Police and army disposal teams need a tracked bomb disposal robot that lets a technician look at, lift and carry away a suspect object from a safe distance. The teams run these machines themselves and pay for every repair. A damaged section must therefore come off without stripping the whole machine, and the battery must change in the field without tools.

The robot travels in a response van, passes through narrow doors and is carried over obstacles by hand. The operator steers by camera and must see the way ahead, the way behind and the object being gripped. An emergency stop must end all powered travel and arm motion, yet leave the operator a picture. Work goes on in rain, and the robot is hosed down afterwards.

The maker is a small machine-building shop that cuts, bends, welds and machines metal. Its tooling budget covers moulds for one component only, and one fitter assembles each robot.

| Target | Value |
|---|---|
| Output | 100 a year |
| Unit cost | at most €60,000 |
| Van bay, robot stowed | 1,050 long, 650 wide, 915 mm high |
| Mass | 61 kg |
| Load on any lifting point | 350 N |
| Speed | at least 5 km/h |
| Reach ahead of the tracks | at least 1.2 m |
| Payload | 5 kg, over that whole reach |
| Round objects gripped | up to 100 mm across |
| Kerb to drop off | 100 mm |
| Running time | 3 h, from 36 V to suit existing chargers |
| Tool interface | ISO 9409-1-50-4-M6 |
| Accessory interface | MIL-STD-1913 rails |

The designer's answer:

**What the brief really loads**

Three cases govern: 5 kg on a long arm, which strains the joints and tips the robot; a fall off a kerb; and a lift by only two carriers. I estimate 70.5 kg, so two handles carry 70.5 × 9.81 / 2 = 346 N each. Evenly shared, that is too close to the 350 N for an estimate; at 61 kg it would be 299 N.

**An arm that folds beside itself**

From shoulder to grip I need about 1.6 m. Two links would be 661 mm each. Folded back from the shoulder, the first would run through the mast's place and end behind the tracks. Three links of 393, 479 and 450 mm fold beside and above each other within the track length. The price is one more joint.

With wrist and gripper the reach is 393 + 479 + 450 + 132 + 182 = 1,636 mm from the shoulder, or 1,384 mm ahead of the belts.

**Tipping, not torque, limits the load**

The robot tips forward over its end wheels, 217.5 mm from the middle. With the empty arm stretched, the centre of mass lies at an estimated 178 mm. With 5 kg at full reach it moves to (70.5 × 178 + 5 × 1,848) / 75.5 = 289 mm.

Bringing that back to 185 mm takes 75.5 × 104 / 585 = 13 kg of ballast 400 mm behind the middle, on a machine already too heavy. I let the computer limit load moment and speed instead. Full speed is allowed only with the centre of mass within 60 mm of the middle.

At the 61 kg asked for, if the mass comes out evenly, 5 kg at 1.2 m ahead of the belts brings the centre to as much as (61 × 178 + 5 × 1,664) / 66 = 291 mm, and less with the lower arm raised. To carry that in every pose, the front bogies must take their end wheels 291 − 185 = 106 mm forward, and further if the hull loses more than its share. The belt tensioners stand in their way and must be moved too; turns will then take more torque.

**Plain tracks on sprung bogies**

Swinging flippers would climb more, but need at least one more drive. The cost aim rules them out for a 100 mm kerb. Each side has one belt, a rear sprocket, a front idler, two top rollers and two rocking bogies.

- Each bogie strut has 346 N/mm × 3 mm = 1.04 kN of preload. This holds about 450 N at an end wheel, against 173 N at rest and 343 N at the load limit straight ahead, so the hull stands firm there on its end wheels. With a load held out diagonally, one end wheel can carry more and give a few millimetres.
- The idler recoils 13 mm against a die spring. Force rises from 680 N to 4.2 kN and takes up (680 + 4,216) / 2 × 0.013 = 32 J.
- The belt is the one moulded component: a lugged liner, aramid cord and tread. It is cured in its running outline, so the inner face of the idler bend stretches (42 − 38) / 38 = 10.5% on the straights.

**Torque at every axis**

The five main arm joints use hollow 160:1 strain wave reducers in three sizes. Turret and both elbows share one size, which keeps drawings and spares few. Needs are at full reach with 5 kg, using estimated link masses.

| Axis | Needs, N m | Rated, N m | Brake holds, N m |
|---|---|---|---|
| Shoulder | 200 | 250 | 416 |
| Elbow | 130 | 135 | 208 |
| Upper elbow | 63 | 135 | 208 |
| Wrist pitch | 19 | 34 | 64 |
| Turret, 10° side slope | 38 | 135 | 208 |
| Wrist roll, load 100 mm off axis | 5 | 11 | 20 |
| Pan, tilt: 2.7 kg at 50 mm | 1.3 | 2 | worm gear |
| Each track, drag 15% of weight | 4 | 18, peak 50 | spring brake |

Turning on the spot at an assumed 0.7 friction adds 0.7 × 692 × 217.5 / 460 × 0.076 = 17 N m at each track, so a turn draws briefly on the peak torque.

The turret sees about 220 N m of tilting moment. A separate 120 × 136 mm crossed roller bearing, good for 1,000 N m, takes it. Eight pins pass only torque to the reducer. Their 0.08 mm of room gives 0.08 / 27 rad = 0.17° of play, or 5 mm at full reach.

**Links that must not twist**

With the arm bent, turret torque twists the links. An open forearm trough has a torsion constant of about 840 mm⁴ and would turn more than 100° over its 300 mm waist at 135 N m. Closed by its 1.5 mm cover, it has 4 × (57 × 36)² / 88 ≈ 190,000 mm⁴. So 22 screws hold that cover and 27 the lower arm's; neither arm may work with its cover off. At 135 N m a forearm side screw must pass 135,000 / (2 × 57 × 36) × 37.5 = 1.2 kN; an M3's friction holds under 0.5 kN. Both covers need dowels, which aren't in the model yet.

The middle arm's cover has large openings over both elbow boards and cannot do this. Five milled ribs, 3 mm thick, are meant to carry the torque there; their stress and twist must still be worked out.

**Jaws for pipes**

A 1.5 mm pitch screw moves a bronze nut 10 mm and opens each finger about 30°. Each fingertip has two pads in a shallow V. A 100 mm pipe sits at about 15° of opening, before the outer flank turns parallel at atan(7/21) = 18.4°. The screw holds its grip without power; I estimate 190 N at the pads.

**Made without casting tools**

Sand-cast links would need three patterns and walls of about 4 mm. Milling gives 3 mm walls and floors down to 2.2 mm.

| Pieces | Material | Process and what it asks |
|---|---|---|
| Hull sides, deck | 6061-T6 | laser-cut flat, then pocketed |
| Belly pan, battery tray | 5052-H32 | laser and bend; inner radii no smaller than the sheet's thickness |
| Arm links, fingers | 7075-T6 | milled; pocket corners suit the cutter |
| Link covers | 5052-H32 | laser-cut flat |
| Joint housings, pedestal | 6061-T6 | turned; bolt circles milled |
| Rotor shafts | stainless 303 | turned; bearing seats ground |
| Sprockets | 7075-T6 | milled from plate |
| Road wheels, rollers | acetal | turned; wheels cored from behind |
| Wheel axles | stainless 420 | hardened, centreless ground |
| Battery hood, barrel guards, bumpers | PA12 | sintered, no mould |
| Belts | natural rubber, aramid cord | moulded in two pressings |

Motors, reducers, bearings, brakes, cameras, radio, computer and battery are bought.

**Power and wires through the joints**

External loops along the arm would snag, so wires run through the hollow joints, with a slip ring in each. The arm's 10 A divides over three 4 A ways. Short outside leads remain at the mast, lamp, rear camera and arm cameras. Plug pairs inside lower arm and forearm let a section be changed.

The stop button or the computer's watchdog opens the contactor and cuts torque to the tracks and arm; computer, radio and cameras stay on separate 12 V supplies. Five cameras look from mast, elbow, wrist, nose and rear.

**Assembly and field service**

The hull is welded, then its seats and holes are cut. Joint drives are built on the bench. Deck with turret base, track frames, mast, battery and arm follow, the arm from the base outward. Covers close after threading and plugging the wires.

With the arm raised, four thumb screws free the battery, which lifts out by its hood handle. If the pack is flat, the charging inlet can power the arm.

**Check against the brief**

| Target | Verdict |
|---|---|
| 100 a year | suits the chosen processes; fitter's hours to be tested |
| €60,000 | not costed until parts and shop hours are priced; plain tracks, shared joint sizes and one moulded component serve it |
| Van bay | met: about 915 × 560 × 901 mm, antennas upright; for narrow doors the buyer must name the width that 560 mm has to pass |
| 61 kg | missed: about 70.5 kg, estimated; 9.5 kg must come out, from the arm first because that also helps against tipping, and a mass list by piece has to show where |
| 350 N lift | handle screws met: with the load at the grip's outer end, 350 × 248 × 34 / (18² + 34²) = 2.0 kN, or 99 MPa in M6, where class 10.9 yields at 940 MPa; deck to be tested |
| 5 km/h | met: 5.7 km/h, arm stowed only |
| 1.2 m reach | met empty: 1.38 m |
| 5 kg over that reach | missed: at most about 0.95 m ahead of the belts, or 1.2 m from the shoulder, in the best arm pose on level ground; less on slopes |
| 100 mm objects | met |
| 100 mm kerb | to be tested; one end brings about 35 × 9.81 × 0.1 = 34 J, but its two strut springs take only 2 × (1.04 + 3.29) / 2 × 6.5 = 28 J; a sum must first show that the dampers take the rest, or the struts need more travel |
| 3 h at 36 V | to be tested; 720 Wh allows 240 W on average |
| Tool flange | met: bolt circle, pilot and the standard's 6 mm locating-pin hole, without which a tool could be bolted on in any of four positions; the roll drive's flange is ordered with it |
| Accessory rails | met: 21.2 mm wide, 5.3 mm slots every 10 mm; the standard's nominal sizes are 21.2, 5.23 and 10.01 mm |
| Tool-free battery change | met, once the arm is raised; each spare pack is supplied with its own hood, because moving a hood to another pack takes a hex key |
| Damaged section comes off | to be tested; arm sections part at bolted flanges and plug pairs, track frames at the hull |
| Views ahead, behind and of the grip | to be tested; five cameras |
| Stop with picture | met in the circuit; to be tested |
| Rain and hosing | to be tested; the hull has leak-test ports |

Three more weak spots stay open. The elbow's 4% torque margin lies within the error of the estimated masses, so the arm beyond it must get lighter or its drive larger. The buyer must say whether the turret's play will do, or its pins need a closer fit. The belt's fatigue life under its stretch at each turn must be worked out. Stability depends on limiting software that is still to be written. Before the robot is used, any fault found in that software or in the sensors it reads must stop arm and tracks, and the robot must pass tipping tests on slopes and under braking. The footprints of contactor, battery plug and optical encoder need checking against supplier drawings before boards are ordered.

The model that follows doesn't yet have the moved wheels, the lower mass or the covers' dowels. These three, the open points above and the software hold up its release.

design.py (build123d, millimetres) builds the pieces and their assembly, and ends with product, the parts list, where each made piece names the folder of its shop programs. Part 1 of 5:

FILE: design.py
"""Tracked bomb disposal robot with its arm stowed. X forward, Y left, Z up; the origin is on the floor between the bogies."""

import math
from typing import NamedTuple

from build123d import *


class Spring(NamedTuple):
    """A die spring to ISO 10243: the hole that it fits, its lengths and its rate in N/mm."""
    d: float
    free: float
    fitted: float
    rate: float


# ---------------------------------------------------------------- hull
HULL_REAR, HULL_FRONT, HULL_HALF, HULL_FLOOR = -398, 288, 145, 70
SIDE_T, PAN_T, PAN_BEND, NOSE_SLOPE, WELD_LAND = 8, 3, 4, 50, 5
DECK_TOP, DECK_T = 200, 6
GASKET_T, GASKET_GAP, SEAL_T, SEAL_GROOVE = 3, 2, 2, 1.6  # closed-cell foam squeezed 33%, O-rings 20%
O_RINGS, BONDED_SEALS = {"Pedestal seal": 100, "Gearbox seal": 63, "Nose seal": 22, "Jaw motor seal": 22}, {3: (3.6, 7.5), 4: (4.5, 7), 6: (6.7, 10)}
DECK_UNDER = DECK_TOP - DECK_T
HULL_TOP, HULL_INNER, FLOOR_TOP = DECK_UNDER - GASKET_GAP, HULL_HALF - SIDE_T, HULL_FLOOR + PAN_T
PAN_LIP, BAY_DEPTH, SIDE_BAYS = 28, 5.5, [(-257, -125), (-95, -15), (15, 135)]
DECK_BAY_DEPTH, DECK_BAYS = 3.5, [(-194, 84, -130, -92), (-194, 84, 92, 130), (22, 84, -80, 80), (236, 256, -80, 80), (112, 208, -130, -76), (112, 208, 76, 130),
                                  (-366, -336, -40, 56), (-366, -266, -130, -110)]
BEAM_SPACING, BEAM_HALF, BEAM_DEPTH, BEAM_SCREWS = 132, 110, 30, (-98, -35, 35, 98)
HATCH_X, HATCH, HATCH_RIM, HATCH_T = -248, (76, 184), 12, 3  # over the fuses and plugs of the power board
HATCH_SCREWS = [(u * (HATCH[0] + HATCH_RIM) / 2, v * (HATCH[1] + HATCH_RIM) / 2) for u in (-1, 1) for v in (-1, 0, 1)]
HATCH_TOP = DECK_TOP + GASKET_GAP + HATCH_T
PAN_LINE = [(HULL_REAR + PAN_LIP, HULL_TOP), (HULL_REAR, HULL_TOP), (HULL_REAR, HULL_FLOOR), (HULL_FRONT - NOSE_SLOPE, HULL_FLOOR),
            (HULL_FRONT, HULL_FLOOR + NOSE_SLOPE), (HULL_FRONT, HULL_TOP), (HULL_FRONT - PAN_LIP, HULL_TOP)]
DECK_SCREW_X = (-385, -325, -205, -105, -5, 95, 200)
DECK_SIDE_SCREWS = [(x, s * (HULL_HALF - SIDE_T / 2)) for x in DECK_SCREW_X for s in (-1, 1)]
DECK_END_SCREWS = [(HULL_REAR + 20, y) for y in (-105, 46)] + [(HULL_FRONT - 20, y) for y in (-120, -85, 85, 120)]
TOW_EYE, TOW_LUG_Y, TOW_LUG_Z, GUARD_SLOPE = (-414, 195), 115, 125, 15
GUARD_PIN = 11.5
PURGE_PORTS = [(5, 165), (60, 165)]  # in the rear wall, closed by sealed screws; the hull is dried and leak-tested through them
BATTERY_X, BATTERY = -90, (190, 130, 150)
BATTERY_Z, BATTERY_SCREWS = FLOOR_TOP + 4, [(x, y) for x in (-66, 66) for y in (-30, 30)]
DOCK_AT, DOCK, DOCK_STUDS, DOCK_PINS = (-88, -25), (14, 36, 22), [(0, -23), (0, 23)], [(0, -8), (0, 8)]  # off centre, so that the pack goes in one way only
TRAY_T, TRAY_LENGTH, TRAY_HALF = 2, 120, BATTERY[1] / 2 + 3
TRAY_LINE = [(-TRAY_HALF, 35), (-TRAY_HALF, 0), (TRAY_HALF, 0), (TRAY_HALF, 35)]
HOOD_HEIGHT, HOOD_ROOF, HOOD_FLANGE, CARRY_POST_X, CARRY_HEIGHT = 38, 6, 6, 48, 27
HOOD_SCREWS = [(x, y) for x in (-80, 80) for y in (-81, 81)]
HOOD_TAB = 12  # the hood's seal reaches round each screw, whose hole is open to the hull
HANDLE_FEET, HANDLE_Y, HANDLE_SPLAY, HANDLE_T = (-238, 234), 126, 24, 14
HANDLE_REACH, HANDLE_RISE, GRIP_LENGTH = 150, 84, 78
DRUM_AT, DRUM_D, DRUM_RING_Y, DRUM_SCREWS = (-352, 234), 58, (-82, -24, 34), (26, 42)
STOP_AT, ISOLATOR_AT, CHARGE_AT = (-14, 45), (-14, -15), (-14, -65)  # on the hatch
MAST_GLAND_AT, DRUM_LEAD_Y, SOCKET_THREAD, JACKET = (-318, 75), -53, 16, 3.8
POWER_BOARD_X, POWER_BOARD, MAIN_FUSE_AT, STANDOFF, STUD = -262, (104, 190), (20, -44), 12, 12
POWER_BOARD_HOLES = [(x, y) for x in (-46, 46) for y in (-89, -30, 30, 89)]
AMPLIFIER_AT, AMPLIFIER_HOLES = (-120, 104), [(-45, 0), (45, 0)]
COMPUTER_X, COMPUTER_HOLES = 55, [(x, y) for x in (-25, 25) for y in (-62, 62)]
NOSE_CAMERA_Z = 155
HULL_TIES = {"right motor": ([-235], -1, 130), "left motor": ([-235], 1, 130), "nose camera": ([215, 95], -1, 155), "computer": ([-160, -30], 1, 144)}  # x of each, side, z
DECK_TIES = [(x, 111) for x in (60, -60, -175)]

# ---------------------------------------------------------------- running gear; widths count outward from the hull's middle
TRACK_Y, BELT_WIDTH, BELT_T, CLEAT, LUG, LUG_WIDTH, BELT_PITCHES = 230, 100, 8, 8, 12, 24, 61
CORD_WIDTH, CORD_T = 96, 1
LINER_T = (BELT_T - CORD_T) / 2
SPROCKET_AT, SPROCKET_D, SPROCKET_TEETH, SPROCKET_T = (-360, 112), 144, 15, 12
HUB_FACE, HUB_PCD, HUB_CAP_PCD, GEARBOX_PCD, GEARBOX_PILOT, GEARBOX_FLANGE = 203, 42, 80, 88, 60, 9
DRUM_SEAT, DRUM_SPIGOT = 56, (52.6, 3)  # the outer drum's spigot, bore and length, passes the belt's pull to this seat in the sprocket
MOTOR_SOCKETS, MOTOR_SOCKET_R = (108, 86), 26  # phases, and brake with encoder
WHEEL_D, WHEEL_GAP, WHEEL_SPAN, WHEEL_DISH, CARRIER_T = 76, 26, 94, 14, 20
WHEEL_Z = WHEEL_D / 2 + BELT_T + CLEAT
AXLE_D, AXLE_SEAT, END_FLOAT = 10.01, 17, 0.6  # ground k5; wheels and rollers leave their bearings this much end float
BOGIE_X, BOGIE_Z, WHEEL_SPACING, BOGIE_EAR, BOGIE_ROCK = 150, 96, 135, (34, -6), 12
BOGIE_CROWN = 21  # above the pivot; the key of the belt's tension screw passes over it
STRUT_SLOT_AT, STRUT_SLOT_D, STRUT_SLOT, STRUT_EYE = (36, 7.5), 42, 9, 12
STRUT_CAN_D, STRUT_CAN, STRUT_WALL, STRUT_PISTON, STRUT_SPRING = 29, 9, 2.5, (68, 76), Spring(25, 38, 35, 346)  # from the upper eye
STRUT_BARREL_D, STRUT_BARREL_END, STRUT_ROD = 12, 91, 6
END_WHEEL_X = BOGIE_X + WHEEL_SPACING / 2
ROLLERS, IDLER_AT = [(-END_WHEEL_X, 167), (END_WHEEL_X, 186)], (410, 112)
ROLLER_SEATS, ROLLER_CAP_PCD = (-23, 31), 38
FRAME_FACE, FRAME_T, POST_SPIGOT, POST_COLLAR = 179, 10, 14, 36
FRAME_BOLTS = [(-272, 116), (-110, 170), (-110, 122), (0, 168), (150, 174), (279, 152)]
BADGE_Z, BADGE_FACE, BADGE_T, BADGE_OVAL, STRUT_TOP = 146, 256, 10, (44, 23), (32, 182)
TENSIONER_AT, TENSIONER_LENGTH, TENSIONER_WINDOW = (182, 122), 128, (10, 82)
TENSIONER_BOLTS, TENSIONER_SCREWS, TENSIONER_SOLE = [(17, 0), (67, 0)], [(100, -8), (100, 8)], 8  # into the hull, and from behind the frame
IDLER_HEAD_REACH, TENSIONER_HALF, TENSIONER_YOKE, SLIDE_D = 52, 15, (21, 12), 20
SLIDE_SPIGOT, SLIDE_PIN, SLIDE_TRAVEL, SLIDE_BUSH = (15, 22), 14, (-13, 4), (22, 10)
RECOIL_SPRING, SPRING_SEAT_T, SPRING_SEAT_CUP = Spring(32, 51, 48.5, 272), 3, 2
SLIDE_TAIL, SLIDE_KEY, KEYWAY = 74.5, 109.5, 8.1  # from the block's rear face
SLIDE_FACE = IDLER_AT[0] - IDLER_HEAD_REACH - TENSIONER_AT[0]
SLIDE_COLLAR, HULL_BOLTS = SLIDE_FACE - TENSIONER_LENGTH + SLIDE_TRAVEL[0], FRAME_BOLTS + [(TENSIONER_AT[0] + x, TENSIONER_AT[1] + z) for x, z in TENSIONER_BOLTS]
STRUT_RUN, STRUT_RISE = BOGIE_X - BOGIE_EAR[0] - STRUT_TOP[0], STRUT_TOP[1] - BOGIE_Z - BOGIE_EAR[1]
STRUT_LENGTH = math.hypot(STRUT_RUN, STRUT_RISE)

# ---------------------------------------------------------------- arm; axes as (x, z)
TURRET_X, TURRET_Z, TURRET_PLATE_D, TURRET_PLATE_T, PEDESTAL_D, PEDESTAL_PCD = 160, 242, 220, 10, 124, 112
SLEWING_RING, SLEWING_LANDS, SLEWING_PCDS = (120, 136, 8), (125, 131), (110, 146)  # bore, outside, width; the rings' shoulders; the clamps' screws
SLEWING_CLAMP_T, SLEWING_NIP, DRIVE_PIN, TURRET_FLOAT = 4, 0.2, (8, 12), 1
DRIVE_PIN_HOLE = 8.05  # H7; its room takes up the scatter of the reducer's tapped holes
SHOULDER, ELBOW, UPPER_ELBOW, WRIST = (212, 322), (-180, 348), (288, 452), (-162, 452)
UNFOLDED = {"shoulder": 90, "elbow": 75, "upper elbow": 150}  # the arm leaves its stowed pose before an axis runs its whole range
SPEED_LIMITS = {60: 1.58, 120: 0.4, 170: 0.25, 185: 0.15}  # m/s at most, by how far the centre of mass hangs ahead of or behind the middle
TOOL_OUT = UNFOLDED | {"wrist pitch": 180}
ARM_Y = 52  # the links' inner faces lie this far to each side of the middle
END, END_FLAT = 50, 21  # half sizes of the links' eight-sided ends
LINK_DEPTH, MIDDLE_DEPTH, LINK_WALL, LINK_FLOOR, LINK_WEB, COVER_T = 36, 46, 3, 6, 2.2, 2
LINK_PLUG, PLAIN_COVER_T = 155, 1.5  # in lower arm and forearm
LOWER_ROW, FORE_ROW = 10, 8  # screws along each side of a cover that closes its link against the turret's torque
RIB_LINE, RIB_T, RIB_TOP = [(74, -34), (134, 34), (214, -28), (244, 62), (322, 19), (348, 96)], 3, 32  # a zigzag of ribs takes that torque in the middle arm
RIB_LANE = (RIB_TOP + MIDDLE_DEPTH) / 2
CAP_NOTCH = (50, 54)  # in the middle arm's cover
CAP_T, CAP_REACH, CAP_ROOM, CAP_POST, BUMPER_T, BUMPER_WIDTH, BUMPER_SCREW = 12, 70, 74, (46, 35), 4, 36, 12
TURRET_SPLIT, TURRET_WIDTH = 104, 176  # from the shoulder's output face
TURRET_FEET = [(x, y) for x in (-74, 84) for y in (-42, 42)]
SOCKETS, SOCKET_DEPTH = (-6, -38), 122
LAMP_AT, LAMP, LAMP_GLAND, TURRET_RAIL = (48, 33), (98, 92, 36), (2, -46), (-65, 2)
GLAND_PANEL, GLAND_PANEL_DEPTH = (-24, 36, -63, -33), 0.5
LAMP_PIVOT, LAMP_T, LAMP_BRACKET_SPAN, LAMP_SCREWS = 24, 3, (-32, 14), [(-24, -33), (4, -33), (-24, 18)]
LAMP_LINE = [(s * (LAMP[1] / 2 + LAMP_T), z) for s, z in ((-1, 34), (-1, 0), (1, 0), (1, 34))]
RAIL_LONG, RAIL_SHORT, RAIL_BASE, RAIL_TOP, RAIL_PITCH, RAIL_SLOT = 92, 64, 3, 12.4, 10, 5.3
RAIL_WIDTH, RAIL_NECK, RAIL_UNDERCUT = 21.2, 15.6, 6.2  # MIL-STD-1913
MIDDLE_RAIL, WRIST_RAIL, WRIST_TOP_RAIL = (130, -2), (74, 0), (46, 52)
CAMERA_D, CAMERA_HEIGHT, CAMERA_BRACKET, BRACKET_SCREWS, CLAMP_SCREWS = 30, 34, (14, 6, 48), [(-11, -9), (-11, 9)], (-20, -10, 0)
ELBOW_GLAND, ELBOW_CAMERA_BACK, WRIST_GLAND, WRIST_BUMPERS = 30, 50, (-15, 52), (24, 80)
WRIST_LENGTH, WRIST_WIDTH, WRIST_COVER_T, WRIST_CAP_PCD, WRIST_CAP_T, NOSE_T, ROLL_RISE = 100, 104, 5, 73, 8, 20, 12
NOSE_SCREWS = [(x, y) for x in (-44, 44) for y in (-42, 42)]
ROLL_D, ROLL_LENGTH, ROLL_FLANGE, ROLL_HOLLOW, ROLL_SCREWS = 60, 64, 12, 22, [(x, y) for x in (-27, 27) for y in (-27, 27)]
TOOL_D, TOOL_PCD, TOOL_PILOT, TOOL_PIN = 63, 50, 31.5, 6  # ISO 9409-1-50-4-M6
FINGER_PIVOT, FINGER_CRANK, FINGER_TIP, FINGER_T, PAD_LENGTH, PAD_T = (40, 38), (35, 19), 224, 18, 42, 2
PAD_NOTCH, JAW_MOTOR_LENGTH = 7, 66
PALM_GAP, CHEEK_T, JAW_LINK, JAW_NUT_T, JAW_PITCH, JAW_TRAVEL = 25, 4, 40, 12, 1.5, 10
MOTOR_PLATE_X, BRIDGE_X, PALM_BLOCK_T, JAW_THREAD, JAW_MOTOR_SCREWS = 49, 94, 8, (68, 93), (-8.5, 8.5)
JAW_SHIM, JAW_FLOAT, JAW_SET_SCREW = (6, 12, 0.5), 0.05, 4.3  # the shim takes the screw's thrust when the jaws pry
CHEEK_SCREWS = {"hub": (21, 21), "motor plate": (MOTOR_PLATE_X + 4, 8), "bridge": (BRIDGE_X + 4, 14)}

# ---------------------------------------------------------------- mast
MAST_AT, MAST_D, MAST_WALL, MAST_PIVOT_Z, MAST_LOCK_Z = (-372, 95), 45, 4, 264, 230
MAST_CHEEK_T, MAST_TONGUE_T, MAST_FOOT_SCREWS = 12, 20, (10, 32)
MAST_FOLD, MAST_STOP_R, MAST_PIN_HOLE = 90, 16, 8.1  # the mast folds back for transport
MAST_STOP_PIN, MAST_STOP_SEAT = 45, 8.05  # the stop pin slides in the knob's cheek, so that the knob can draw the fork shut
MAST_SLOT, FRICTION_D, FRICTION_T, FRICTION_GAP = 8.6, 48, 2, 1.8  # squeezed cork, about 13 N m with the knob slack
MAST_FORK = MAST_TONGUE_T + 2 * FRICTION_GAP
RING_D, RING_T, SOCKET_Z, SOCKET_FLOOR, PILLAR, PILLAR_PCD = 88, 26, 320, 12, 23, 70
HEAD_Z, COLLAR_HEIGHT, COLLAR_ROOF, COLLAR_D, MAST_ENTRY_Z, MAST_SEAM_Z = 530, 32, 7, 53, 448, 426
HEAD_REAR, HEAD_FRONT, HEAD_HALF, HEAD_HEIGHT, HEAD_WALL, SERVO_WALL, LID_T = -28, 43, 58, 170, 4, 7, 2
TILT_AT, TILT_POSE, YOKE_T, YOKE_PLUG = (58, 240), 33, 12, 28
YOKE_SCREWS, YOKE_PASS = [(2, 134), (30, 134), (32, 152)], (14, 148)
SINK_AT, SINK_SCREWS = (8, 86), [(-22, 8), (22, 8)]
CAMERA_REAR, CAMERA_FRONT, CAMERA_BOTTOM, CAMERA_TOP, LENS_AT = -48, 48, -37, 35, (-18, -8)
ZOOM_SCREWS, HEAD_FRONT_WALL, SPEAKER_SCREWS, SPEAKER_LEAD_Z = (-10, 26), 5, [(-36, 0), (36, 0)], 108
SERVO_PCD, SERVO_OUTPUT_PCD, SERVO_PILOT, SERVO_END = 38, 19, 29, 38
ANTENNAS, KNUCKLE_Z = [(-16, 24), (-13, -35)], 21
HEAD_BOARD_Z, HEAD_BOARD, HEAD_BOARD_HOLES = 76, (84, 50), [(x, y) for x in (-37, 37) for y in (-20, 20)]
RADIO_Z, RADIO_HOLES, SPEAKER_Z = 131, [(-30, 0), (30, 0)], 82


class Brake(NamedTuple):
    """A spring-applied brake on a joint's motor shaft."""
    d: float
    t: float
    disc: float
    screw: float
    screw_length: int
    post: float
    torque: float
    watts: int


class Drive(NamedTuple):
    """One size of arm joint. Z runs from the output face to the driver board."""
    size: int
    d: float
    pilot: float
    flange: float
    output_pcd: float
    output_screw: int
    case_pcd: float
    case_screw: int
    case_screw_length: int
    gear: float
    cup: float
    stator: float
    rotor: float
    motor: float
    rear_d: float
    rear_pcd: float
    lead_r: float
    holding: Brake

    @property
    def housing_end(self):
        return self.gear + self.motor + 19

    @property
    def brake(self):
        return self.housing_end + 9

    @property
    def post_foot(self):
        """The board's posts stand beside a small brake, and on the back of a large one."""
        return self.holding.t if self.holding.d > BOARD_PCD else 0

    @property
    def board(self):
        return self.brake + self.post_foot + self.holding.post


# The brakes hold 416, 208 and 64 N m at the joints: at least 1.5 times what the level arm with its load asks
LARGE = Drive(32, 118, 92, 86, 68, 8, 106, 5, 50, 54, 80, 85, 50, 34, 103, 95, 35, Brake(80, 14, 58, 3, 16, 6, 2.6, 12))  # shoulder
MEDIUM = Drive(25, 96, 75, 70, 54, 6, 86, 4, 40, 46, 62, 69, 40, 32, 96, 80, 28.5, Brake(65, 14, 46, 3, 16, 6, 1.3, 9))  # turret and both elbows
SMALL = Drive(20, 78, 60, 54, 42, 4, 70, 3, 25, 32, 50, 60, 34, 16, 78, 70, 25.5, Brake(44, 10, 30, 2.5, 12, 15, 0.4, 6))  # wrist pitch
RATIO, CASE_FACE, OUTPUT_SPIGOT, CABLE_TUBE, TUBE_SEAT, WAVE_PCD, BRAKE_FLATS = 160, 7, 30, 13, -2, 33, 18
CODE_DISC_BORE, CODE_DISC_Z, OUTPUT_RING_Z = 17, (-4.5, -3.5), (2.2, 4.2)  # from the board's underside
ROTOR_SEATS = (25.01, 20.01)  # ground, k5
JOINT_RING_D, JOINT_RING_Z, JOINT_RING_STEM, JOINT_RING_LEADS, TORQUE_ARM_T = 22, (6, 31), -3, 26, 0.5  # the slip ring, from the board's underside
BOARD_D, BOARD_BORE, BOARD_PCD, BOARD_POST, BOARD_T, BOARD_NOTCH, PLATE_PILOT = 66, 16, 56, 15, 1.6, (10, 22), 68

ARM_BUS, MAST_BUS = "VM VM VM +12V CANH GND GND GND GND CANL", "+12V CANH VIDEO GND CANL VGND"  # nets by pin; three 5 A contacts share the arm's 10 A
CONTROL_BUS, AMPLIFIER_BUS = "+12V CANH STOP RUN GND CANL CLOSE SENSE", "CANH CANL GND ENABLE"
ARM_VIDEO, REAR_CAMERA_BUS = "VIDEO1 VGND1 VIDEO2 VGND2", "+12V GND VIDEO3 VGND3"
CONTROL_VIDEO = f"VIDEO3 VGND3 VIDEO VGND {ARM_VIDEO}"
RADIO_BUS = "+12V_RADIO +12V_RADIO GND GND CANH CANL VIDEO VGND ZOOM_VIDEO VGND"
PITCH = {2: 0.4, 2.5: 0.45, 3: 0.5, 4: 0.7, 5: 0.8, 6: 1, 8: 1.25, 10: 1.5, 12: 1.75, 16: 1.5}  # coarse, but for the M16 x 1.5 of the panel sockets
CLEAR = {2: 2.4, 2.5: 2.9, 3: 3.4, 4: 4.5, 5: 5.5, 6: 6.6, 8: 9, 12: 12.5}
BEARINGS = {6000: (10, 15.1, 26, 8), 6804: (20, 23.8, 32, 7), 6805: (25, 28.8, 37, 7)}  # bore, inner ring, outside, width
TIGHT, PIN_TIGHT, ACETAL_TIGHT = 0.015, 0.02, 0.08  # interference of a bearing and of a dowel in aluminium, and of a bearing in acetal
EDGE_BREAK = 0.3  # chamfer on the cut edges of the plates, links and covers that are too large to tumble
ROLLER_SEAT = BEARINGS[6000][2] - ACETAL_TIGHT
WHEEL_SEAT, WHEEL_SPACER_D, WHEEL_SPACER = BEARINGS[6000][2] - TIGHT, BEARINGS[6000][2] - 0.1, CARRIER_T - 2 * BEARINGS[6000][3]
X, Y, Z = Vector(1, 0, 0), Vector(0, 1, 0), Vector(0, 0, 1)
ALU, ALU_SHEET, ALU_HARD, ACETAL, STAINLESS = "aluminium 6061-T6", "aluminium 5052-H32", "aluminium 7075-T6", "acetal (POM)", "stainless steel 303"
TAN, BLACK, BLACK_PLASTIC, BRIGHT, ANODISED = "#a69d82 paint", "#1e1e20 paint", "black plastic", "aluminium", "black anodised"


# ================================================================ places, sketches and features
def at(x=0, y=0, z=0, up=Z, right=None):
    """A place whose own Z points along up."""
    return Location(Plane((x, y, z), right or (Y if abs(up.X) > 0.9 else X), up))


def on(points, z, up=Z):
    return [at(x, y, z, up) for x, y in points]


def circle_of(count, d, start=0, centre=(0, 0)):
    turns = [math.radians(start + 360 * k / count) for k in range(count)]
    return [(centre[0] + d / 2 * math.cos(t), centre[1] + d / 2 * math.sin(t)) for t in turns]


def shifted(points, by):
    return [(p[0] + by[0], p[1] + by[1], *p[2:]) for p in points]


def about_x(half):
    """A whole outline from its half above the X axis."""
    return half + [(p[0], -p[1], *p[2:]) for p in reversed(half) if p[1]]


def about_y(half):
    return half + [(-p[0], *p[1:]) for p in reversed(half) if p[0]]


def corners(points):
    """Each corner of an outline with the directions in which the line comes and goes."""
    spots = [Vector(*p[:2]) for p in points]
    return [(p, (p - spots[k - 1]).normalized(), (spots[(k + 1) % len(spots)] - p).normalized()) for k, p in enumerate(spots)]


def inset(points, by):
    """The corners of an anticlockwise outline moved inward."""
    moved = [p + Z.cross(a + b) * (by / (1 + a.dot(b))) for p, a, b in corners(points)]
    return [(q.X, q.Y, *p[2:]) for q, p in zip(moved, points)]


def outline(points, radius=0):
    """A sketch through corners (x, y) or (x, y, radius)."""
    bends = []
    for given, (p, a, b) in zip(points, corners(points)):
        r, half = given[2] if len(given) > 2 else radius, math.radians(a.get_angle(b)) / 2
        middle = p + (b - a).normalized() * r * (1 / math.cos(half) - 1) if r and half > 1e-3 else None
        bends.append((p - a * r * math.tan(half), middle, p + b * r * math.tan(half)))
    with BuildSketch() as sketch:
        with BuildLine():
            for before, (start, middle, end), (_, a, _) in zip(bends[-1:] + bends, bends, corners(points)):
                assert (start - before[2]).dot(a) > -1e-6
                if (start - before[2]).length > 1e-6:
                    Line(before[2], start)
                if middle is not None:
                    ThreePointArc(start, middle, end)
        make_face()
    return sketch.sketch


def oblong(x0, x1, y0, y1, radius=0):
    return outline([(x0, y0), (x1, y0), (x1, y1), (x0, y1)], radius)


def rectangle(length, width, radius=0, centre=(0, 0)):
    return oblong(centre[0] - length / 2, centre[0] + length / 2, centre[1] - width / 2, centre[1] + width / 2, radius)


def disc(d, *centres):
    with BuildSketch() as sketch:
        with Locations(*(centres or [(0, 0)])):
            Circle(d / 2)
    return sketch.sketch


def oval(a, b):
    with BuildSketch() as sketch:
        Ellipse(a, b)
    return sketch.sketch


def bent_section(line, t, radius):
    """The section of a sheet whose outer face follows line and turns left at every bend."""
    ends = [Vector(*p) + Z.cross((Vector(*b) - Vector(*a)).normalized()) * t for p, a, b in ((line[0], *line[:2]), (line[-1], *line[-2:]))]
    outer = [line[0], *[(*p, radius + t) for p in line[1:-1]], line[-1]]
    inner = [(ends[0].X, ends[0].Y), *[(*p, radius) for p in inset(line, t)[1:-1]], (ends[1].X, ends[1].Y)]
    return outline(outer + inner[::-1])


def trimmed(points, line, gap, radius):
    """The part of an outline that lies more than gap to the left of a line, with its new corners rounded."""
    start, end, kept = Vector(*line[0]), Vector(*line[1]), []
    for given, following in zip(points, points[1:] + points[:1]):
        p, q = Vector(*given[:2]), Vector(*following[:2])
        u, v = ((spot - start).dot(Z.cross(end - start).normalized()) - gap for spot in (p, q))
        if u > 0:
            kept.append(given)
        if u * v < 0:
            kept.append((*tuple(p + (q - p) * u / (u - v))[:2], radius))
    return kept


def walled(points, wall, radii, bosses, cutter=6, bounds=()):
    """The pocket inside an outline, and the screws in its wall. bosses: {edge: fractions along it}; radii: {corner: radius}; bounds: lines that have it half a rib to their left."""
    inner, room, screws = inset(points, wall), [], []
    for k, (p, _, along) in enumerate(corners(inner)):
        room.append((p.X, p.Y, radii.get(k, cutter)))
        for fraction in bosses.get(k, ()):
            foot, inward = p + (Vector(*inner[(k + 1) % len(inner)][:2]) - p) * fraction, Z.cross(along)
            room += [(q.X, q.Y, r) for q, r in ((foot - along * 7, cutter), (foot + inward * 7, 4), (foot + along * 7, cutter))]
            screws.append(tuple(foot + inward * 1.3)[:2])
    for line in bounds:
        room = trimmed(room, line, RIB_T / 2, cutter)
    return outline(room), screws


def pad(sketch, start, end, plane=Plane.XY, mode=Mode.ADD):
    extrude(plane.offset(start).location * sketch, end - start, dir=plane.z_dir, mode=mode)


def pocket(sketch, start, end, plane=Plane.XY):
    pad(sketch, start, end, plane, Mode.SUBTRACT)


def turned(profile, edge=0.4):
    """Revolves an anticlockwise profile of (diameter, z) about Z, with a lead-in chamfer on each square outer edge."""
    points, section = [(d / 2, z) for d, z in profile], []
    for k, (p, a, b) in enumerate(corners(points)):
        room = min(math.dist(points[k], points[k - 1]), math.dist(points[k], points[(k + 1) % len(points)]))
        square, size = edge and p.X and a.cross(b).Z > 0.999 and room >= edge, room if room < edge + 0.4 else edge
        section += [(round(q.X, 4), round(q.Y, 4)) for q in ((p - a * size, p + b * size) if square else (p,))]
    revolve(Plane.XZ.location * outline(list(dict.fromkeys(section))), Axis.Z)


def sleeve(bore, d, start, end, edge=0):
    turned([(bore, start), (d, start), (d, end), (bore, end)], edge)


def bevel(part, size, end=-1, axis=Axis.Z):
    """Chamfers the rim of the last (or first) face along axis."""
    chamfer([e for face in part.faces().filter_by(axis).group_by(axis)[end] for e in face.outer_wire().edges()], size)


class Bore(NamedTuple):
    """A hole that goes in against the Z of its place. kind: drill, flat, ream, tap or seat."""
    kind: str
    place: Location
    d: float
    depth: float
    blind: bool
    sink: float


BORES = []  # the hole table of the piece being built


def cut_holes(places, section):
    with BuildPart(mode=Mode.PRIVATE) as tool:
        turned(section, 0)
    with Locations(*places):
        add(tool.part, mode=Mode.SUBTRACT)


def holes(kind, places, d, depth, blind=False, sink=0):
    BORES.extend(Bore(kind, place, d, depth, blind, sink) for place in places)
    core, extra = (d - PITCH[d], 2 * PITCH[d]) if kind == "tap" else (d - 0.2, 1) if kind == "ream" else (d, 0)
    point = [(0, -depth - extra - core / 2 / math.tan(math.radians(70))), (core, -depth - extra), (core, -depth)]
    bottom = (point if extra else point[:1]) if blind else [(0, -depth)]
    mouth = [(d, (d - sink) / 2), (sink, 0)] if sink else [(d, 0)]
    cut_holes(places, [*bottom, (d, -depth), *mouth, (0, 0)])


def drilled(places, d, depth, blind=False):
    holes("drill", places, d, depth, blind)


def reamed(places, d, depth, blind=False):
    holes("ream", places, d, depth, blind, d + 0.8)


def tapped(places, size, depth, blind=True):
    holes("tap", places, size, depth, blind)


def cleared(places, size, depth, counterbore=0, countersunk=False):
    holes("drill", places, CLEAR[size], depth, sink=2.24 * size * countersunk)
    if counterbore:
        holes("flat", places, math.ceil(1.5 * size + 1.5), counterbore)


def seat(place, d, depth):
    """A bored seat with its lead-in."""
    holes("seat", [place], d, depth, sink=d + 1)


def male(d, start, end, pitch=None):
    return [{"male": True, "d": d, "pitch": pitch or PITCH[d], "from": [0, 0, start], "to": [0, 0, end]}]


PIECES = {}


def made(name, material, finish, **more):
    """Enters a made piece in the parts list."""
    def enter(make):
        PIECES[name] = {"folder": make.__name__.removeprefix("make_"), "material": material, "finish": finish, **more}
        return make
    return enter


def bought(name, sold_as, finish, grams, **more):
    """Enters a bought piece in the parts list."""
    def enter(make):
        PIECES[name] = {"bought": sold_as, "finish": finish, "grams": grams, **more}
        return make
    return enter


# ================================================================ standard parts
def hexagon(across_flats):
    return outline(circle_of(6, across_flats / math.cos(math.pi / 6)))


def shank(size, length):
    return [(0, -length), (0.78 * size, -length), (size, 0.11 * size - length)]


def make_cap_screw(size, length):
    head = {2: 3.8, 2.5: 4.5}.get(size, 1.5 * size + 1)
    with BuildPart() as screw:
        turned([*shank(size, length), (size, 0), (head, 0), (head, 0.9 * size), (0.9 * head, size), (0, size)], 0)
        pocket(hexagon(0.8 * size), 0.45 * size, size)
    return screw.part


def make_button_screw(size, length):
    head, high = min(1.9 * size, 10.5), 0.55 * size
    with BuildPart() as screw:
        turned([*shank(size, length), (size, 0), (head, 0), (0.92 * head, 0.4 * high), (0.45 * head, high), (0, high)], 0)
        pocket(hexagon(0.62 * size), 0.4 * high, high)
    return screw.part


def make_sunk_screw(size, length):
    with BuildPart() as screw:
        turned([*shank(size, length), (size, -0.62 * size), (2.24 * size, 0), (0, 0)], 0)
        pocket(hexagon(0.62 * size), -0.44 * size, 0)
    return screw.part


def make_set_screw(size, length):
    with BuildPart() as screw:
        turned([*shank(size, length), (size, 0), (0, 0)], 0)
        pocket(hexagon(size / 2), -size / 2, 0)
    return screw.part


def make_nut(size, collar=0):
    """collar: the height of a nylon insert."""
    across, high = {3: (5.5, 2.4), 8: (13, 6.8), 12: (18, 6)}[size]
    with BuildPart() as nut:
        pad(hexagon(across), 0, high)
        if collar:
            pad(disc(0.9 * across), high, high + collar)
        pocket(disc(size), 0, high + collar)
    return nut.part


def make_ring(bore, d, start, end, edge=0):
    """Bearing rings, bushes, washers, pins and rods."""
    with BuildPart() as ring:
        sleeve(bore, d, start, end, edge)
    return ring.part


def make_dowel(d, length):
    with BuildPart() as pin:
        sleeve(0, d, 0, length, d / 10)
    return pin.part


def make_o_ring(piece):
    with BuildPart() as ring:
        Torus((O_RINGS[piece] + SEAL_T) / 2, SEAL_T / 2)
    return ring.part


def o_ring_groove(piece):
    with BuildSketch() as groove:
        Circle(O_RINGS[piece] / 2 + SEAL_T + 0.5)
        Circle(O_RINGS[piece] / 2 - 0.1, mode=Mode.SUBTRACT)
    return groove.sketch


def make_inner_ring(number):
    bore, race, _, width = BEARINGS[number]
    return make_ring(bore, race, 0, width, 0.3)


def make_outer_ring(number):
    """With balls and seals, which stand back from the faces."""
    bore, race, d, width = BEARINGS[number]
    land = d - race + bore
    with BuildPart() as ring:
        turned([(race + 0.1, 0.3), (land, 0.3), (land, 0), (d - 0.6, 0), (d, 0.3), (d, width - 0.3), (d - 0.6, width), (land, width), (land, width - 0.3), (race + 0.1, width - 0.3)], 0)
    return ring.part


def make_clinch_nut():
    with BuildPart() as nut:
        turned([(4, -0.9), (5.4, -0.9), (5.4, 0), (7.9, 0), (7.9, 2), (4, 2)], 0)
    return nut.part


@bought("Standoff", "blind self-clinching standoff M3 x 12", "stainless steel", 1)
def make_standoff():
    with BuildPart() as standoff:
        sleeve(0, 4.2, 0, STANDOFF)
        tapped([at(z=STANDOFF)], 3, 6)
    return standoff.part


@bought("Cable gland", "cable gland M8, IP68, for 3 to 5 mm", BLACK_PLASTIC, 4, threads=male(8, 0, -5))
def make_cable_gland(thread=5):
    with BuildPart() as gland:
        turned([(0, -thread), (8, -thread), (8, 0), (11, 0), (11, 9), (8, 12), (0, 12)], 0)
        pad(hexagon(11.5), 0, 3)
        pocket(disc(JACKET + 0.1), -thread, 12)
    return gland.part


@bought("Long cable gland", "cable gland M8 with 10 mm thread, IP68, for 3 to 5 mm", BLACK_PLASTIC, 4, threads=male(8, 0, -10))
def make_long_cable_gland():
    return make_cable_gland(10)


@bought("Tie mount", "cable tie mount 12 x 12, bonded", BLACK_PLASTIC, 0.5, material="PA6")
def make_tie_mount():
    with BuildPart() as mount:
        pad(rectangle(12, 12), 0, 1)
        pad(rectangle(8, 5), 1, 4)
        pocket(rectangle(4, 5), 1, 2.8)
    return mount.part


# ================================================================ hull
GEARBOX_SCREWS = circle_of(4, GEARBOX_PCD, 45)  # clear of the weld
GUARD_WAY = Vector(math.cos(math.radians(GUARD_SLOPE)), math.sin(math.radians(GUARD_SLOPE)))


def hull_side(inner):
    """inner: the height of the pockets' start; they lighten the face that looks into the hull."""
    rear, front, bottom = HULL_REAR - WELD_LAND, HULL_FRONT + WELD_LAND, HULL_FLOOR - WELD_LAND
    with BuildPart() as side:
        pad(outline([(-415, 57, 54), (-322, 57, 20), (-305, bottom, 20), (front - NOSE_SLOPE - 3, bottom, 12), (front, bottom + NOSE_SLOPE + 3, 12),
                     (front, HULL_TOP, 2), (HULL_REAR - 1, HULL_TOP), (HULL_REAR - 1, 211, 14), (-430, 211, 15), (-430, 186, 15),
                     (rear - 2, 160, 12), (-415, 135, 30)]), 0, SIDE_T)
        for bay in SIDE_BAYS:
            pocket(oblong(*bay, FLOOR_TOP + 8, HULL_TOP - 17, 12), inner, inner + BAY_DEPTH)
        seat(at(*SPROCKET_AT, SIDE_T) if inner else at(*SPROCKET_AT, 0, -Z), GEARBOX_PILOT, SIDE_T)
        tapped(on([*shifted(GEARBOX_SCREWS, SPROCKET_AT), *HULL_BOLTS], SIDE_T), 6, SIDE_T, blind=False)
        tapped(on([TOW_EYE], SIDE_T), 8, SIDE_T, blind=False)
        reamed([at(*(Vector(*TOW_EYE, SIDE_T) - GUARD_WAY * GUARD_PIN))], 4 - PIN_TIGHT, SIDE_T)
        tapped([at(x, HULL_TOP, SIDE_T / 2, Y) for x in DECK_SCREW_X], 4, 11)
    return side.part


@made("Right hull side", ALU, TAN)
def make_right_hull_side():
    return hull_side(0)


@made("Left hull side", ALU, TAN)
def make_left_hull_side():
    return hull_side(SIDE_T - BAY_DEPTH)


BOARD_STANDOFFS = shifted(POWER_BOARD_HOLES, (POWER_BOARD_X, 0))


def floor_studs():
    """For the battery's dock, and for amplifiers and computer, whose heat the floor carries away."""
    amplifiers = [p for s in (-1, 1) for p in shifted(AMPLIFIER_HOLES, (AMPLIFIER_AT[0], s * AMPLIFIER_AT[1]))]
    return shifted(COMPUTER_HOLES, (COMPUTER_X, 0)) + amplifiers + shifted(DOCK_STUDS, (BATTERY_X + DOCK_AT[0], DOCK_AT[1]))


@made("Belly pan", ALU_SHEET, TAN)
def make_belly_pan():
    with BuildPart() as pan:
        pad(bent_section(PAN_LINE, PAN_T, PAN_BEND), -HULL_INNER, HULL_INNER, Plane.XZ)
        drilled(on(BOARD_STANDOFFS, HULL_FLOOR, -Z), 4.2, PAN_T)
        drilled(on(floor_studs(), HULL_FLOOR, -Z), 3, PAN_T)
        drilled(on(DECK_END_SCREWS, HULL_TOP), 5.4, PAN_T)
        drilled([at(HULL_REAR, y, z, -X) for y, z in PURGE_PORTS], 5.4, PAN_T)
        drilled([at(HULL_FRONT, 0, NOSE_CAMERA_Z, X)], 20.5, PAN_T)
        cleared([at(HULL_FRONT, y, NOSE_CAMERA_Z, X) for y in (-19, 19)], 3, PAN_T)
    return pan.part


@made("Tow lug", ALU, TAN)
def make_tow_lug():
    with BuildPart() as lug:
        pad(outline(about_x([(26, 22, 10), (0, 36)])), 0, SIDE_T)
        pocket(rectangle(10, 30, 5, (13, 0)), 0, SIDE_T)
    return lug.part


@made("Camera guard", ALU, TAN)
def make_camera_guard():
    with BuildPart() as guard:
        pad(outline(about_x([(100, 9, 8), (24, 9, 10), (14, 17, 12), (-17, 17, 16.5)])), 0, SIDE_T)
        cleared([at(z=SIDE_T)], 8, SIDE_T, countersunk=True)
        drilled([at(-GUARD_PIN, up=-Z)], 4.1, 5, blind=True)
    return guard.part


@made("Battery tray", ALU_SHEET, TAN)
def make_battery_tray():
    with BuildPart() as tray:
        pad(bent_section(TRAY_LINE, TRAY_T, TRAY_T), -TRAY_LENGTH / 2, TRAY_LENGTH / 2, Plane.XZ)
    return tray.part


@made("Deck gasket", "foam", "black foam")
def make_deck_gasket():
    with BuildPart() as gasket:
        pad(oblong(HULL_REAR, HULL_FRONT, -HULL_HALF, HULL_HALF, 2), 0, GASKET_T)
        pocket(oblong(HULL_REAR + PAN_LIP, HULL_FRONT - PAN_LIP, 1 - HULL_INNER, HULL_INNER - 1, 4), 0, GASKET_T)
        drilled(on(DECK_SIDE_SCREWS + DECK_END_SCREWS, GASKET_T), 6, GASKET_T)
    return gasket.part


def handle_places():
    """On the deck: X along the handle, Y up."""
    ways = [(x, s, Vector(math.copysign(1, x), s * math.tan(math.radians(HANDLE_SPLAY))).normalized()) for x in HANDLE_FEET for s in (-1, 1)]
    return [at(x, s * HANDLE_Y, DECK_TOP, way.cross(Z), way) for x, s, way in ways]


HANDLE_SCREWS = [at(x, 0, 0, -Y) for x in (-2, 14)]
BEAMS = [TURRET_X + s * BEAM_SPACING / 2 for s in (-1, 1)]


def under_deck():
    """Where screws come up through the deck, by what they hold."""
    return {"handles": [tuple((place * screw).position)[:2] for place in handle_places() for screw in HANDLE_SCREWS],
            "pedestal": circle_of(8, PEDESTAL_PCD, 22.5, (TURRET_X, 0)),
            "mast": [(MAST_AT[0] + x, MAST_AT[1] + s * (MAST_FORK + MAST_CHEEK_T) / 2) for x in MAST_FOOT_SCREWS for s in (-1, 1)],
            "drum": [(DRUM_AT[0] + x, y) for x in DRUM_SCREWS for y in DRUM_RING_Y]}


@made("Deck", ALU, TAN)
def make_deck():
    below = under_deck()
    with BuildPart() as deck:
        pad(oblong(HULL_REAR, HULL_FRONT, -HULL_HALF, HULL_HALF, 3), 0, DECK_T)
        pocket(rectangle(BATTERY[0] + 2, BATTERY[1] + 2, 6, (BATTERY_X, 0)), 0, DECK_T)
        for bay in DECK_BAYS:
            pocket(oblong(*bay, 9), 0, DECK_BAY_DEPTH)
        pocket(disc(MEDIUM.d + 2, (TURRET_X, 0)), 0, DECK_T)
        pocket(rectangle(*HATCH, 8, (HATCH_X, 0)), 0, DECK_T)
        tapped(on([MAST_GLAND_AT, (DRUM_AT[0], DRUM_LEAD_Y)], DECK_T), 8, DECK_T, blind=False)
        tapped(on(shifted(HOOD_SCREWS, (BATTERY_X, 0)) + shifted(HATCH_SCREWS, (HATCH_X, 0)), DECK_T), 4, DECK_T, blind=False)
        cleared(on(DECK_SIDE_SCREWS + DECK_END_SCREWS + below["drum"] + [(x, y) for x in BEAMS for y in BEAM_SCREWS], DECK_T), 4, DECK_T)
        cleared(on(below["handles"] + below["pedestal"] + below["mast"], DECK_T), 6, DECK_T)
    return deck.part


@made("Deck beam", ALU, BRIGHT)
def make_deck_beam():  # takes the arm's tilting moment to the hull's sides
    with BuildPart() as beam:
        pad(outline(about_y([(45, -BEAM_DEPTH, 60), (BEAM_HALF, -13, 4), (BEAM_HALF, 0, 1)])), 0, SIDE_T)
        pocket(disc(12, *[(x, -BEAM_DEPTH / 2) for x in (-18, 0, 18)]), 0, SIDE_T)
        tapped([at(x, 0, SIDE_T / 2, Y) for x in BEAM_SCREWS], 4, 9.5)
    return beam.part


def hatch_outline():
    return rectangle(HATCH[0] + 2 * HATCH_RIM, HATCH[1] + 2 * HATCH_RIM, 6)


@made("Hatch", ALU_SHEET, TAN)
def make_hatch():
    with BuildPart() as hatch:
        pad(hatch_outline(), 0, HATCH_T)
        pocket(disc(22.4, STOP_AT, ISOLATOR_AT), 0, HATCH_T)  # IEC 60947-5-1 panel holes
        pocket(disc(SOCKET_THREAD + 0.3, CHARGE_AT), 0, HATCH_T)
        cleared(on(HATCH_SCREWS, HATCH_T), 4, HATCH_T)
    return hatch.part


@made("Hatch gasket", "foam", "black foam")
def make_hatch_gasket():
    with BuildPart() as gasket:
        pad(hatch_outline(), 0, GASKET_T)
        pocket(rectangle(*HATCH, 8), 0, GASKET_T)
        drilled(on(HATCH_SCREWS, GASKET_T), 6, GASKET_T)
    return gasket.part


def hood_seal_section(room=0):
    with BuildSketch() as section:
        for x, y in HOOD_SCREWS:
            with Locations((x, y / 2)):
                SlotCenterToCenter(abs(y), HOOD_TAB + 2 * room, rotation=90)
        for out, mode in ((6.5 + room, Mode.ADD), (3.5 - room, Mode.SUBTRACT)):
            RectangleRounded(BATTERY[0] + 2 * out, BATTERY[1] + 2 * out, 4.5 + out, mode=mode)
    return section.sketch


@made("Hood seal", "foam", "black foam")
def make_hood_seal():
    with BuildPart() as seal:
        pad(hood_seal_section(), 0, GASKET_T)
        cleared(on(HOOD_SCREWS, GASKET_T), 4, GASKET_T)
    return seal.part


@made("Battery hood", "PA12", TAN)
def make_battery_hood():
    """Screwed to the pack, so that its handle lifts the pack out."""
    length, width, height = BATTERY
    pack_top = BATTERY_Z + height - DECK_TOP
    with BuildPart() as hood:
        pad(rectangle(length + 10, width + 10, 10), 0, HOOD_HEIGHT)
        fillet(hood.edges().group_by(Axis.Z)[-1], 8)
        pad(rectangle(length + 18, width + 50, 12), 0, HOOD_FLANGE)
        pocket(rectangle(length + 3, width + 3, 6), 0, HOOD_HEIGHT - HOOD_ROOF)
        pad(disc(16, *BATTERY_SCREWS), pack_top, HOOD_HEIGHT - HOOD_ROOF)
        cleared(on(BATTERY_SCREWS, HOOD_HEIGHT), 4, HOOD_HEIGHT - pack_top)
        pocket(hood_seal_section(0.5), 0, GASKET_GAP)
        cleared(on(HOOD_SCREWS, HOOD_FLANGE), 4, HOOD_FLANGE)
        cleared(on([(x, y) for x in (-CARRY_POST_X, CARRY_POST_X) for y in (-10, 10)], HOOD_HEIGHT), 4, HOOD_ROOF)
    return hood.part


@bought("Hood screw", "knurled thumb screw DIN 653 M4 x 12", "blackened steel", 6, threads=male(4, 0, -12))
def make_hood_screw():
    with BuildPart() as screw:
        turned([*shank(4, 12), (4, 0), (16, 0), (16, 3.5), (0, 3.5)])
    return screw.part


@made("Battery pad", "foam", "black foam")
def make_battery_pad():
    with BuildPart() as cushion:
        pad(rectangle(80, 110, 5), 0, GASKET_T)
    return cushion.part

@made("Carry post", ALU, TAN)
def make_carry_post():
    with BuildPart() as post:
        pad(outline(about_y([(17, 0), (10, CARRY_HEIGHT + 11, 10)])), -7, 7)
        drilled([at(0, CARRY_HEIGHT, 7)], 14.1, 14)
        tapped([at(x, 0, 0, -Y) for x in (-10, 10)], 4, 10)
    return post.part


@made("Carry bar", ALU, TAN)
def make_carry_bar():
    with BuildPart() as bar:
        sleeve(0, 14, -60, 60, 1)
    return bar.part


@made("Lifting handle", ALU, BLACK)
def make_lifting_handle():
    with BuildPart() as handle:
        pad(outline([(-20, 0), (22, 0), (92, HANDLE_RISE - 14, 14), (HANDLE_REACH, HANDLE_RISE - 11), (HANDLE_REACH, HANDLE_RISE + 11),
                     (72, HANDLE_RISE + 11, 14), (-20, 8)]), -HANDLE_T / 2, HANDLE_T / 2)
        for end in (0, -1):
            bevel(handle, 2, end)
        tapped(HANDLE_SCREWS, 6, 12)
        tapped([at(HANDLE_REACH, HANDLE_RISE, 0, X)], 8, 18)
    return handle.part


@made("Handle grip", ALU, BLACK)
def make_handle_grip():
    with BuildPart() as grip:
        turned([(0, 0), (28, 0), (28, 4), (21, 8), (21, GRIP_LENGTH - 20), (29, GRIP_LENGTH - 14), (29, GRIP_LENGTH - 5), (21, GRIP_LENGTH), (0, GRIP_LENGTH)])
        cleared([at(z=GRIP_LENGTH)], 8, GRIP_LENGTH, counterbore=GRIP_LENGTH - 15)
    return grip.part


@made("Drum ring", ALU, TAN)
def make_drum_ring():
    foot = DECK_TOP - DRUM_AT[1]
    with BuildPart() as ring:
        pad(outline([(-40, foot), (52, foot), (52, foot + 14, 6), (24, 38, 32), (-40, 38, 38)]), 0, SIDE_T)
        pocket(disc(DRUM_D + 0.4), 0, SIDE_T)
        tapped([at(x, foot, SIDE_T / 2, -Y) for x in DRUM_SCREWS], 4, 10)
        tapped([at(-40, 0, SIDE_T / 2, -X)], 4, 11.5, blind=False)
    return ring.part


@bought("Rear camera", "rear drive camera with LED lamps in a sealed drum, 12 V 6 W", "#4a4840 paint", 320)
def make_rear_camera():
    with BuildPart() as camera:
        sleeve(0, DRUM_D, -DRUM_RING_Y[2] - 6, -DRUM_RING_Y[0] + 6, 2)
        for y in (DRUM_LEAD_Y, DRUM_LEAD_Y + 58):
            holes("flat", [at(-DRUM_D / 2, 0, -y, -X)], 32, 7)
    return camera.part


@bought("Nose camera", "front drive camera with infrared lamp, sealed, 12 V 3 W", BLACK, 70)
def make_nose_camera():
    with BuildPart() as camera:
        pad(rectangle(48, 30, 4), -28, 0)
        pad(disc(20), 0, 5)
        pocket(o_ring_groove("Nose seal"), -SEAL_GROOVE, 0)
        tapped(on([(-19, 0), (19, 0)], 0), 3, 7)
    return camera.part


@bought("Battery", "lithium-ion pack 36 V 20 Ah in a rigid case with blind threaded inserts, protection board, thermistor and blind-mate socket, 40 A, 80 A peak", BLACK_PLASTIC, 4200)
def make_battery():
    socket = FLOOR_TOP + DOCK[2] + 1 - BATTERY_Z
    with BuildPart() as battery:
        pad(rectangle(*BATTERY[:2], 6), 0, BATTERY[2])
        bevel(battery, 2, 0)
        pocket(rectangle(DOCK[0] + 4, DOCK[1] + 24, 0, DOCK_AT), 0, socket)
        holes("flat", on(shifted(DOCK_PINS, DOCK_AT), socket, -Z), 6, 13)
        tapped(on(BATTERY_SCREWS, BATTERY[2]), 4, 10)
    return battery.part


@bought("Battery dock", "floating blind-mate battery connector, two poles of 60 A, with AWG8 leads", BLACK_PLASTIC, 35)
def make_battery_dock():
    length, width, height = DOCK
    with BuildPart() as dock:
        pad(rectangle(length, width + 20, 3), 0, 3)
        pad(rectangle(length, width, 2), 3, height)
        pad(disc(6, *DOCK_PINS), height, height + 12)
        bevel(dock, 2)
        cleared(on(DOCK_STUDS, 3), 3, 3)
    return dock.part


@bought("Track amplifier", "brushless servo amplifier 48 V 20 A, 40 A peak, CAN, supply current limit, safe torque off, brake output", BLACK, 190)
def make_track_amplifier():
    with BuildPart() as amplifier:
        pad(rectangle(100, 50, 3), 0, 3)
        pad(rectangle(78, 50, 3), 3, 24)
        cleared(on(AMPLIFIER_HOLES, 3), 3, 3)
    return amplifier.part


COMPUTER = ("fanless vehicle computer with CAN, video switch, watchdog output and tilt sensor, 12 V 15 W; set to drive at no more than "
            + ", ".join(f"{speed} m/s with the centre of mass up to {reach} mm off the middle" for reach, speed in SPEED_LIMITS.items()))


@bought("Computer", COMPUTER, BRIGHT, 420)
def make_computer():
    with BuildPart() as computer:
        pad(rectangle(70, 134, 3), 0, 3)
        pad(rectangle(70, 112, 3), 3, 34)
        cleared(on(COMPUTER_HOLES, 3), 3, 3)
    return computer.part


def panel_switch(knob):
    with BuildPart() as switch:
        turned([(0, -40), (21, -40), (21, -16), (22, -16), (22, 0), (30, 0), (30, 4), *knob], 0)
    return switch.part


@bought("Stop button", "emergency stop button 22 mm, latching, normally closed, IP67", "red plastic", 40, threads=male(22, 0, -16, 1))
def make_stop_button():
    return panel_switch([(18, 4), (18, 14), (32, 14), (32, 20), (22, 24), (0, 24)])


@bought("Main switch", "rotary battery isolator 22 mm, 48 V 50 A, IP67", BLACK_PLASTIC, 60, threads=male(22, 0, -16, 1))
def make_main_switch():
    return panel_switch([(24, 4), (20, 20), (0, 20)])


def panel_nut(size, across):
    with BuildPart() as nut:
        pad(hexagon(across), 0, 4)
        pocket(disc(size), 0, 4)
    return nut.part


@bought("Switch nut", "panel nut M22 x 1", "steel", 6, threads=[{**male(22, 0, 4, 1)[0], "male": False}])
def make_switch_nut():
    return panel_nut(22, 27)


@bought("Socket nut", "panel nut M16 x 1.5", "steel", 4, threads=[{**male(SOCKET_THREAD, 0, 4)[0], "male": False}])
def make_socket_nut():
    return panel_nut(SOCKET_THREAD, 20)


@made("Power board", "FR4", "green plastic")
def make_power_board():
    with BuildPart() as board:
        pad(rectangle(*POWER_BOARD), 0, BOARD_T)
        pocket(disc(3.2, *POWER_BOARD_HOLES), 0, BOARD_T)
        pocket(disc(2.4, MAIN_FUSE_AT), 0, BOARD_T)  # the fuse holder's peg
    return board.part


# ================================================================ running gear; round pieces have Z outward, 0 in the belt's middle
TRACK_DRIVE = "brushless servo motor 36 V 400 W 4000 rpm, 6000 at most, with 20:1 planetary gearhead, spring brake, encoder and sealed flange output"
FRAME_Z, HUB_Z = FRAME_FACE - TRACK_Y, HUB_FACE - TRACK_Y


@bought("Track motor", TRACK_DRIVE, "steel", 2500)
def make_track_motor():
    wall = HULL_HALF - TRACK_Y
    with BuildPart() as motor:
        turned([(0, wall - 132), (44, wall - 132), (44, wall - 116), (54, wall - 116), (54, wall - 88), (57, wall - 88), (57, wall - 8),
                (GEARBOX_PILOT - 0.04, wall - 7), (GEARBOX_PILOT - 0.04, wall), (102, wall), (102, wall + GEARBOX_FLANGE), (76, wall + GEARBOX_FLANGE), (76, HUB_Z - 3),
                (56.4, HUB_Z - 3), (56.4, HUB_Z - 20), (0, HUB_Z - 20)], 0)
        pocket(oblong(MOTOR_SOCKET_R, 30, -15, 15), MOTOR_SOCKETS[1] - 10 - TRACK_Y, MOTOR_SOCKETS[0] + 10 - TRACK_Y)  # sunk sockets pass the hull's bore
        pocket(o_ring_groove("Gearbox seal"), wall, wall + SEAL_GROOVE)
        cleared(on(GEARBOX_SCREWS, wall + GEARBOX_FLANGE), 6, GEARBOX_FLANGE)
    return motor.part


@bought("Track hub", TRACK_DRIVE, "steel", 400)
def make_track_hub():
    with BuildPart() as hub:
        turned([(0, HUB_Z - 20), (56, HUB_Z - 20), (56, HUB_Z), (19.96, HUB_Z), (19.96, HUB_Z + 2.5), (0, HUB_Z + 2.5)])
        tapped(on(circle_of(6, HUB_PCD), HUB_Z), 6, 14)
    return hub.part


@made("Inner drum", ALU, BRIGHT)
def make_inner_drum():
    inner, outer, rim = -WHEEL_SPAN / 2, -WHEEL_GAP / 2, SPROCKET_D - 7
    with BuildPart() as drum:
        turned([(20, HUB_Z), (rim, HUB_Z), (rim, inner), (SPROCKET_D, inner), (SPROCKET_D, outer), (rim, outer), (rim, HUB_Z + 6), (20, HUB_Z + 6)])
        cleared(on(circle_of(6, HUB_PCD), HUB_Z + 6), 6, 6)
        drilled(on(circle_of(10, 102), HUB_Z + 6), 25, 6)
    return drum.part


@made("Sprocket", ALU_HARD, BRIGHT)
def make_sprocket():
    half = SPROCKET_T / 2
    with BuildPart() as sprocket:
        with BuildSketch(Plane.XY.offset(-half)):
            Circle(SPROCKET_D / 2)
            with PolarLocations(SPROCKET_D / 2 + 3, SPROCKET_TEETH, 180):
                SlotCenterToCenter(20, 16, mode=Mode.SUBTRACT)  # one gap to each lug of the belt
        extrude(amount=SPROCKET_T)
        pocket(disc(108), -half, 4 - half)
        pad(disc(56), HUB_Z + 6, 4 - half)
        pad(disc(19.94), HUB_Z + 3, HUB_Z + 6)
        seat(at(z=half), DRUM_SEAT, 6)
        drilled(on(circle_of(6, 84), half), 22, SPROCKET_T)
        drilled([at()], 12, -HUB_Z - 3)
        cleared(on(circle_of(6, HUB_PCD), 0), 6, -HUB_Z - 6)
        tapped(on(circle_of(3, HUB_CAP_PCD, 90), half), 5, SPROCKET_T, blind=False)
    return sprocket.part


@made("Outer drum", ACETAL, BLACK_PLASTIC)
def make_outer_drum():
    face, inner, outer, (bore, spigot) = SPROCKET_T / 2, WHEEL_GAP / 2, WHEEL_SPAN / 2 + 1, DRUM_SPIGOT
    with BuildPart() as drum:
        turned([(bore, face - spigot), (DRUM_SEAT - 0.06, face - spigot), (DRUM_SEAT - 0.06, face), (100, face), (100, inner), (SPROCKET_D, inner), (SPROCKET_D, outer - 2),
                (SPROCKET_D - 4, outer), (128, outer), (128, inner + 5), (66, inner + 5), (66, face + 4), (bore, face + 4)])
        cleared(on(circle_of(3, HUB_CAP_PCD, 90), inner + 5), 5, inner + 5 - face)
        drilled(on(circle_of(6, 98), inner + 5), 25, inner + 5 - face)
    return drum.part


@made("Hub cap", "PA12", BLACK_PLASTIC)
def make_hub_cap():
    foot, top, screws = WHEEL_GAP / 2 + 5, WHEEL_SPAN / 2 + 2, circle_of(3, HUB_CAP_PCD, 90)
    with BuildPart() as cap:
        turned([(101, foot), (106, foot), (106, top - 3), (100, top), (0, top), (0, top - 4), (97, top - 4), (101, top - 6)], 0)
        pad(disc(14, *screws), foot, top - 3)
        with BuildSketch(Plane.XY.offset(top)):  # three scallops leave a raised three-pointed star
            with PolarLocations(78, 3, 30):
                Circle(60)
            Circle(47, mode=Mode.INTERSECT)
        extrude(amount=-2, mode=Mode.SUBTRACT)
        cleared(on(screws, top), 5, top - foot, counterbore=4)
    return cap.part


def belt_wheels():
    """The wheels that shape the belt, anticlockwise: centre and radius."""
    small = [(-END_WHEEL_X, WHEEL_Z), (END_WHEEL_X, WHEEL_Z), IDLER_AT, *ROLLERS[::-1]]
    return [(Vector(*SPROCKET_AT), SPROCKET_D / 2)] + [(Vector(*p), WHEEL_D / 2) for p in small]


def belt_wraps():
    """Each wheel with the angles at which the belt meets and leaves it."""
    wheels = belt_wheels()
    leave = [math.atan2((b - a).Y, (b - a).X) - math.acos((r - s) / (b - a).length) for (a, r), (b, s) in zip(wheels, wheels[1:] + wheels[:1])]
    return [(c, r, leave[k - 1] % math.tau, leave[k - 1] % math.tau + (leave[k] - leave[k - 1]) % math.tau) for k, (c, r) in enumerate(wheels)]


def radial(angle):
    return Vector(math.cos(angle), math.sin(angle))


def belt_loop(out):
    arcs = [[c + radial(t) * (r + out) for t in (a, (a + b) / 2, b)] for c, r, a, b in belt_wraps()]
    with BuildSketch() as loop:
        with BuildLine():
            for before, arc in zip(arcs[-1:] + arcs, arcs):
                Line(before[2], arc[0])
                ThreePointArc(*arc)
        make_face()
    return loop.sketch


def belt_stations(phase):
    """Places one pitch apart on the cord line, Y outward; the first lug lies straight behind the sprocket."""
    wraps, stretches = belt_wraps(), []
    for (c, r, a, b), (d, s, _, _) in zip(wraps, wraps[1:] + wraps[:1]):
        stretches.append((c, r + BELT_T / 2, a, (b - a) * (r + BELT_T / 2), (d - c + radial(b) * (s - r)).length))
    length, places = sum(arc + line for *_, arc, line in stretches), []
    for k in range(BELT_PITCHES):
        run = ((math.pi - stretches[0][2]) * stretches[0][1] + (k + phase) * length / BELT_PITCHES) % length
        for c, r, a, arc, line in stretches:
            if run <= arc + line:
                out = radial(a + min(run, arc) / r)
                places.append(at(*(c + out * r + Z.cross(out) * max(run - arc, 0)), Z, out.cross(Z)))
                break
            run -= arc + line
    return places
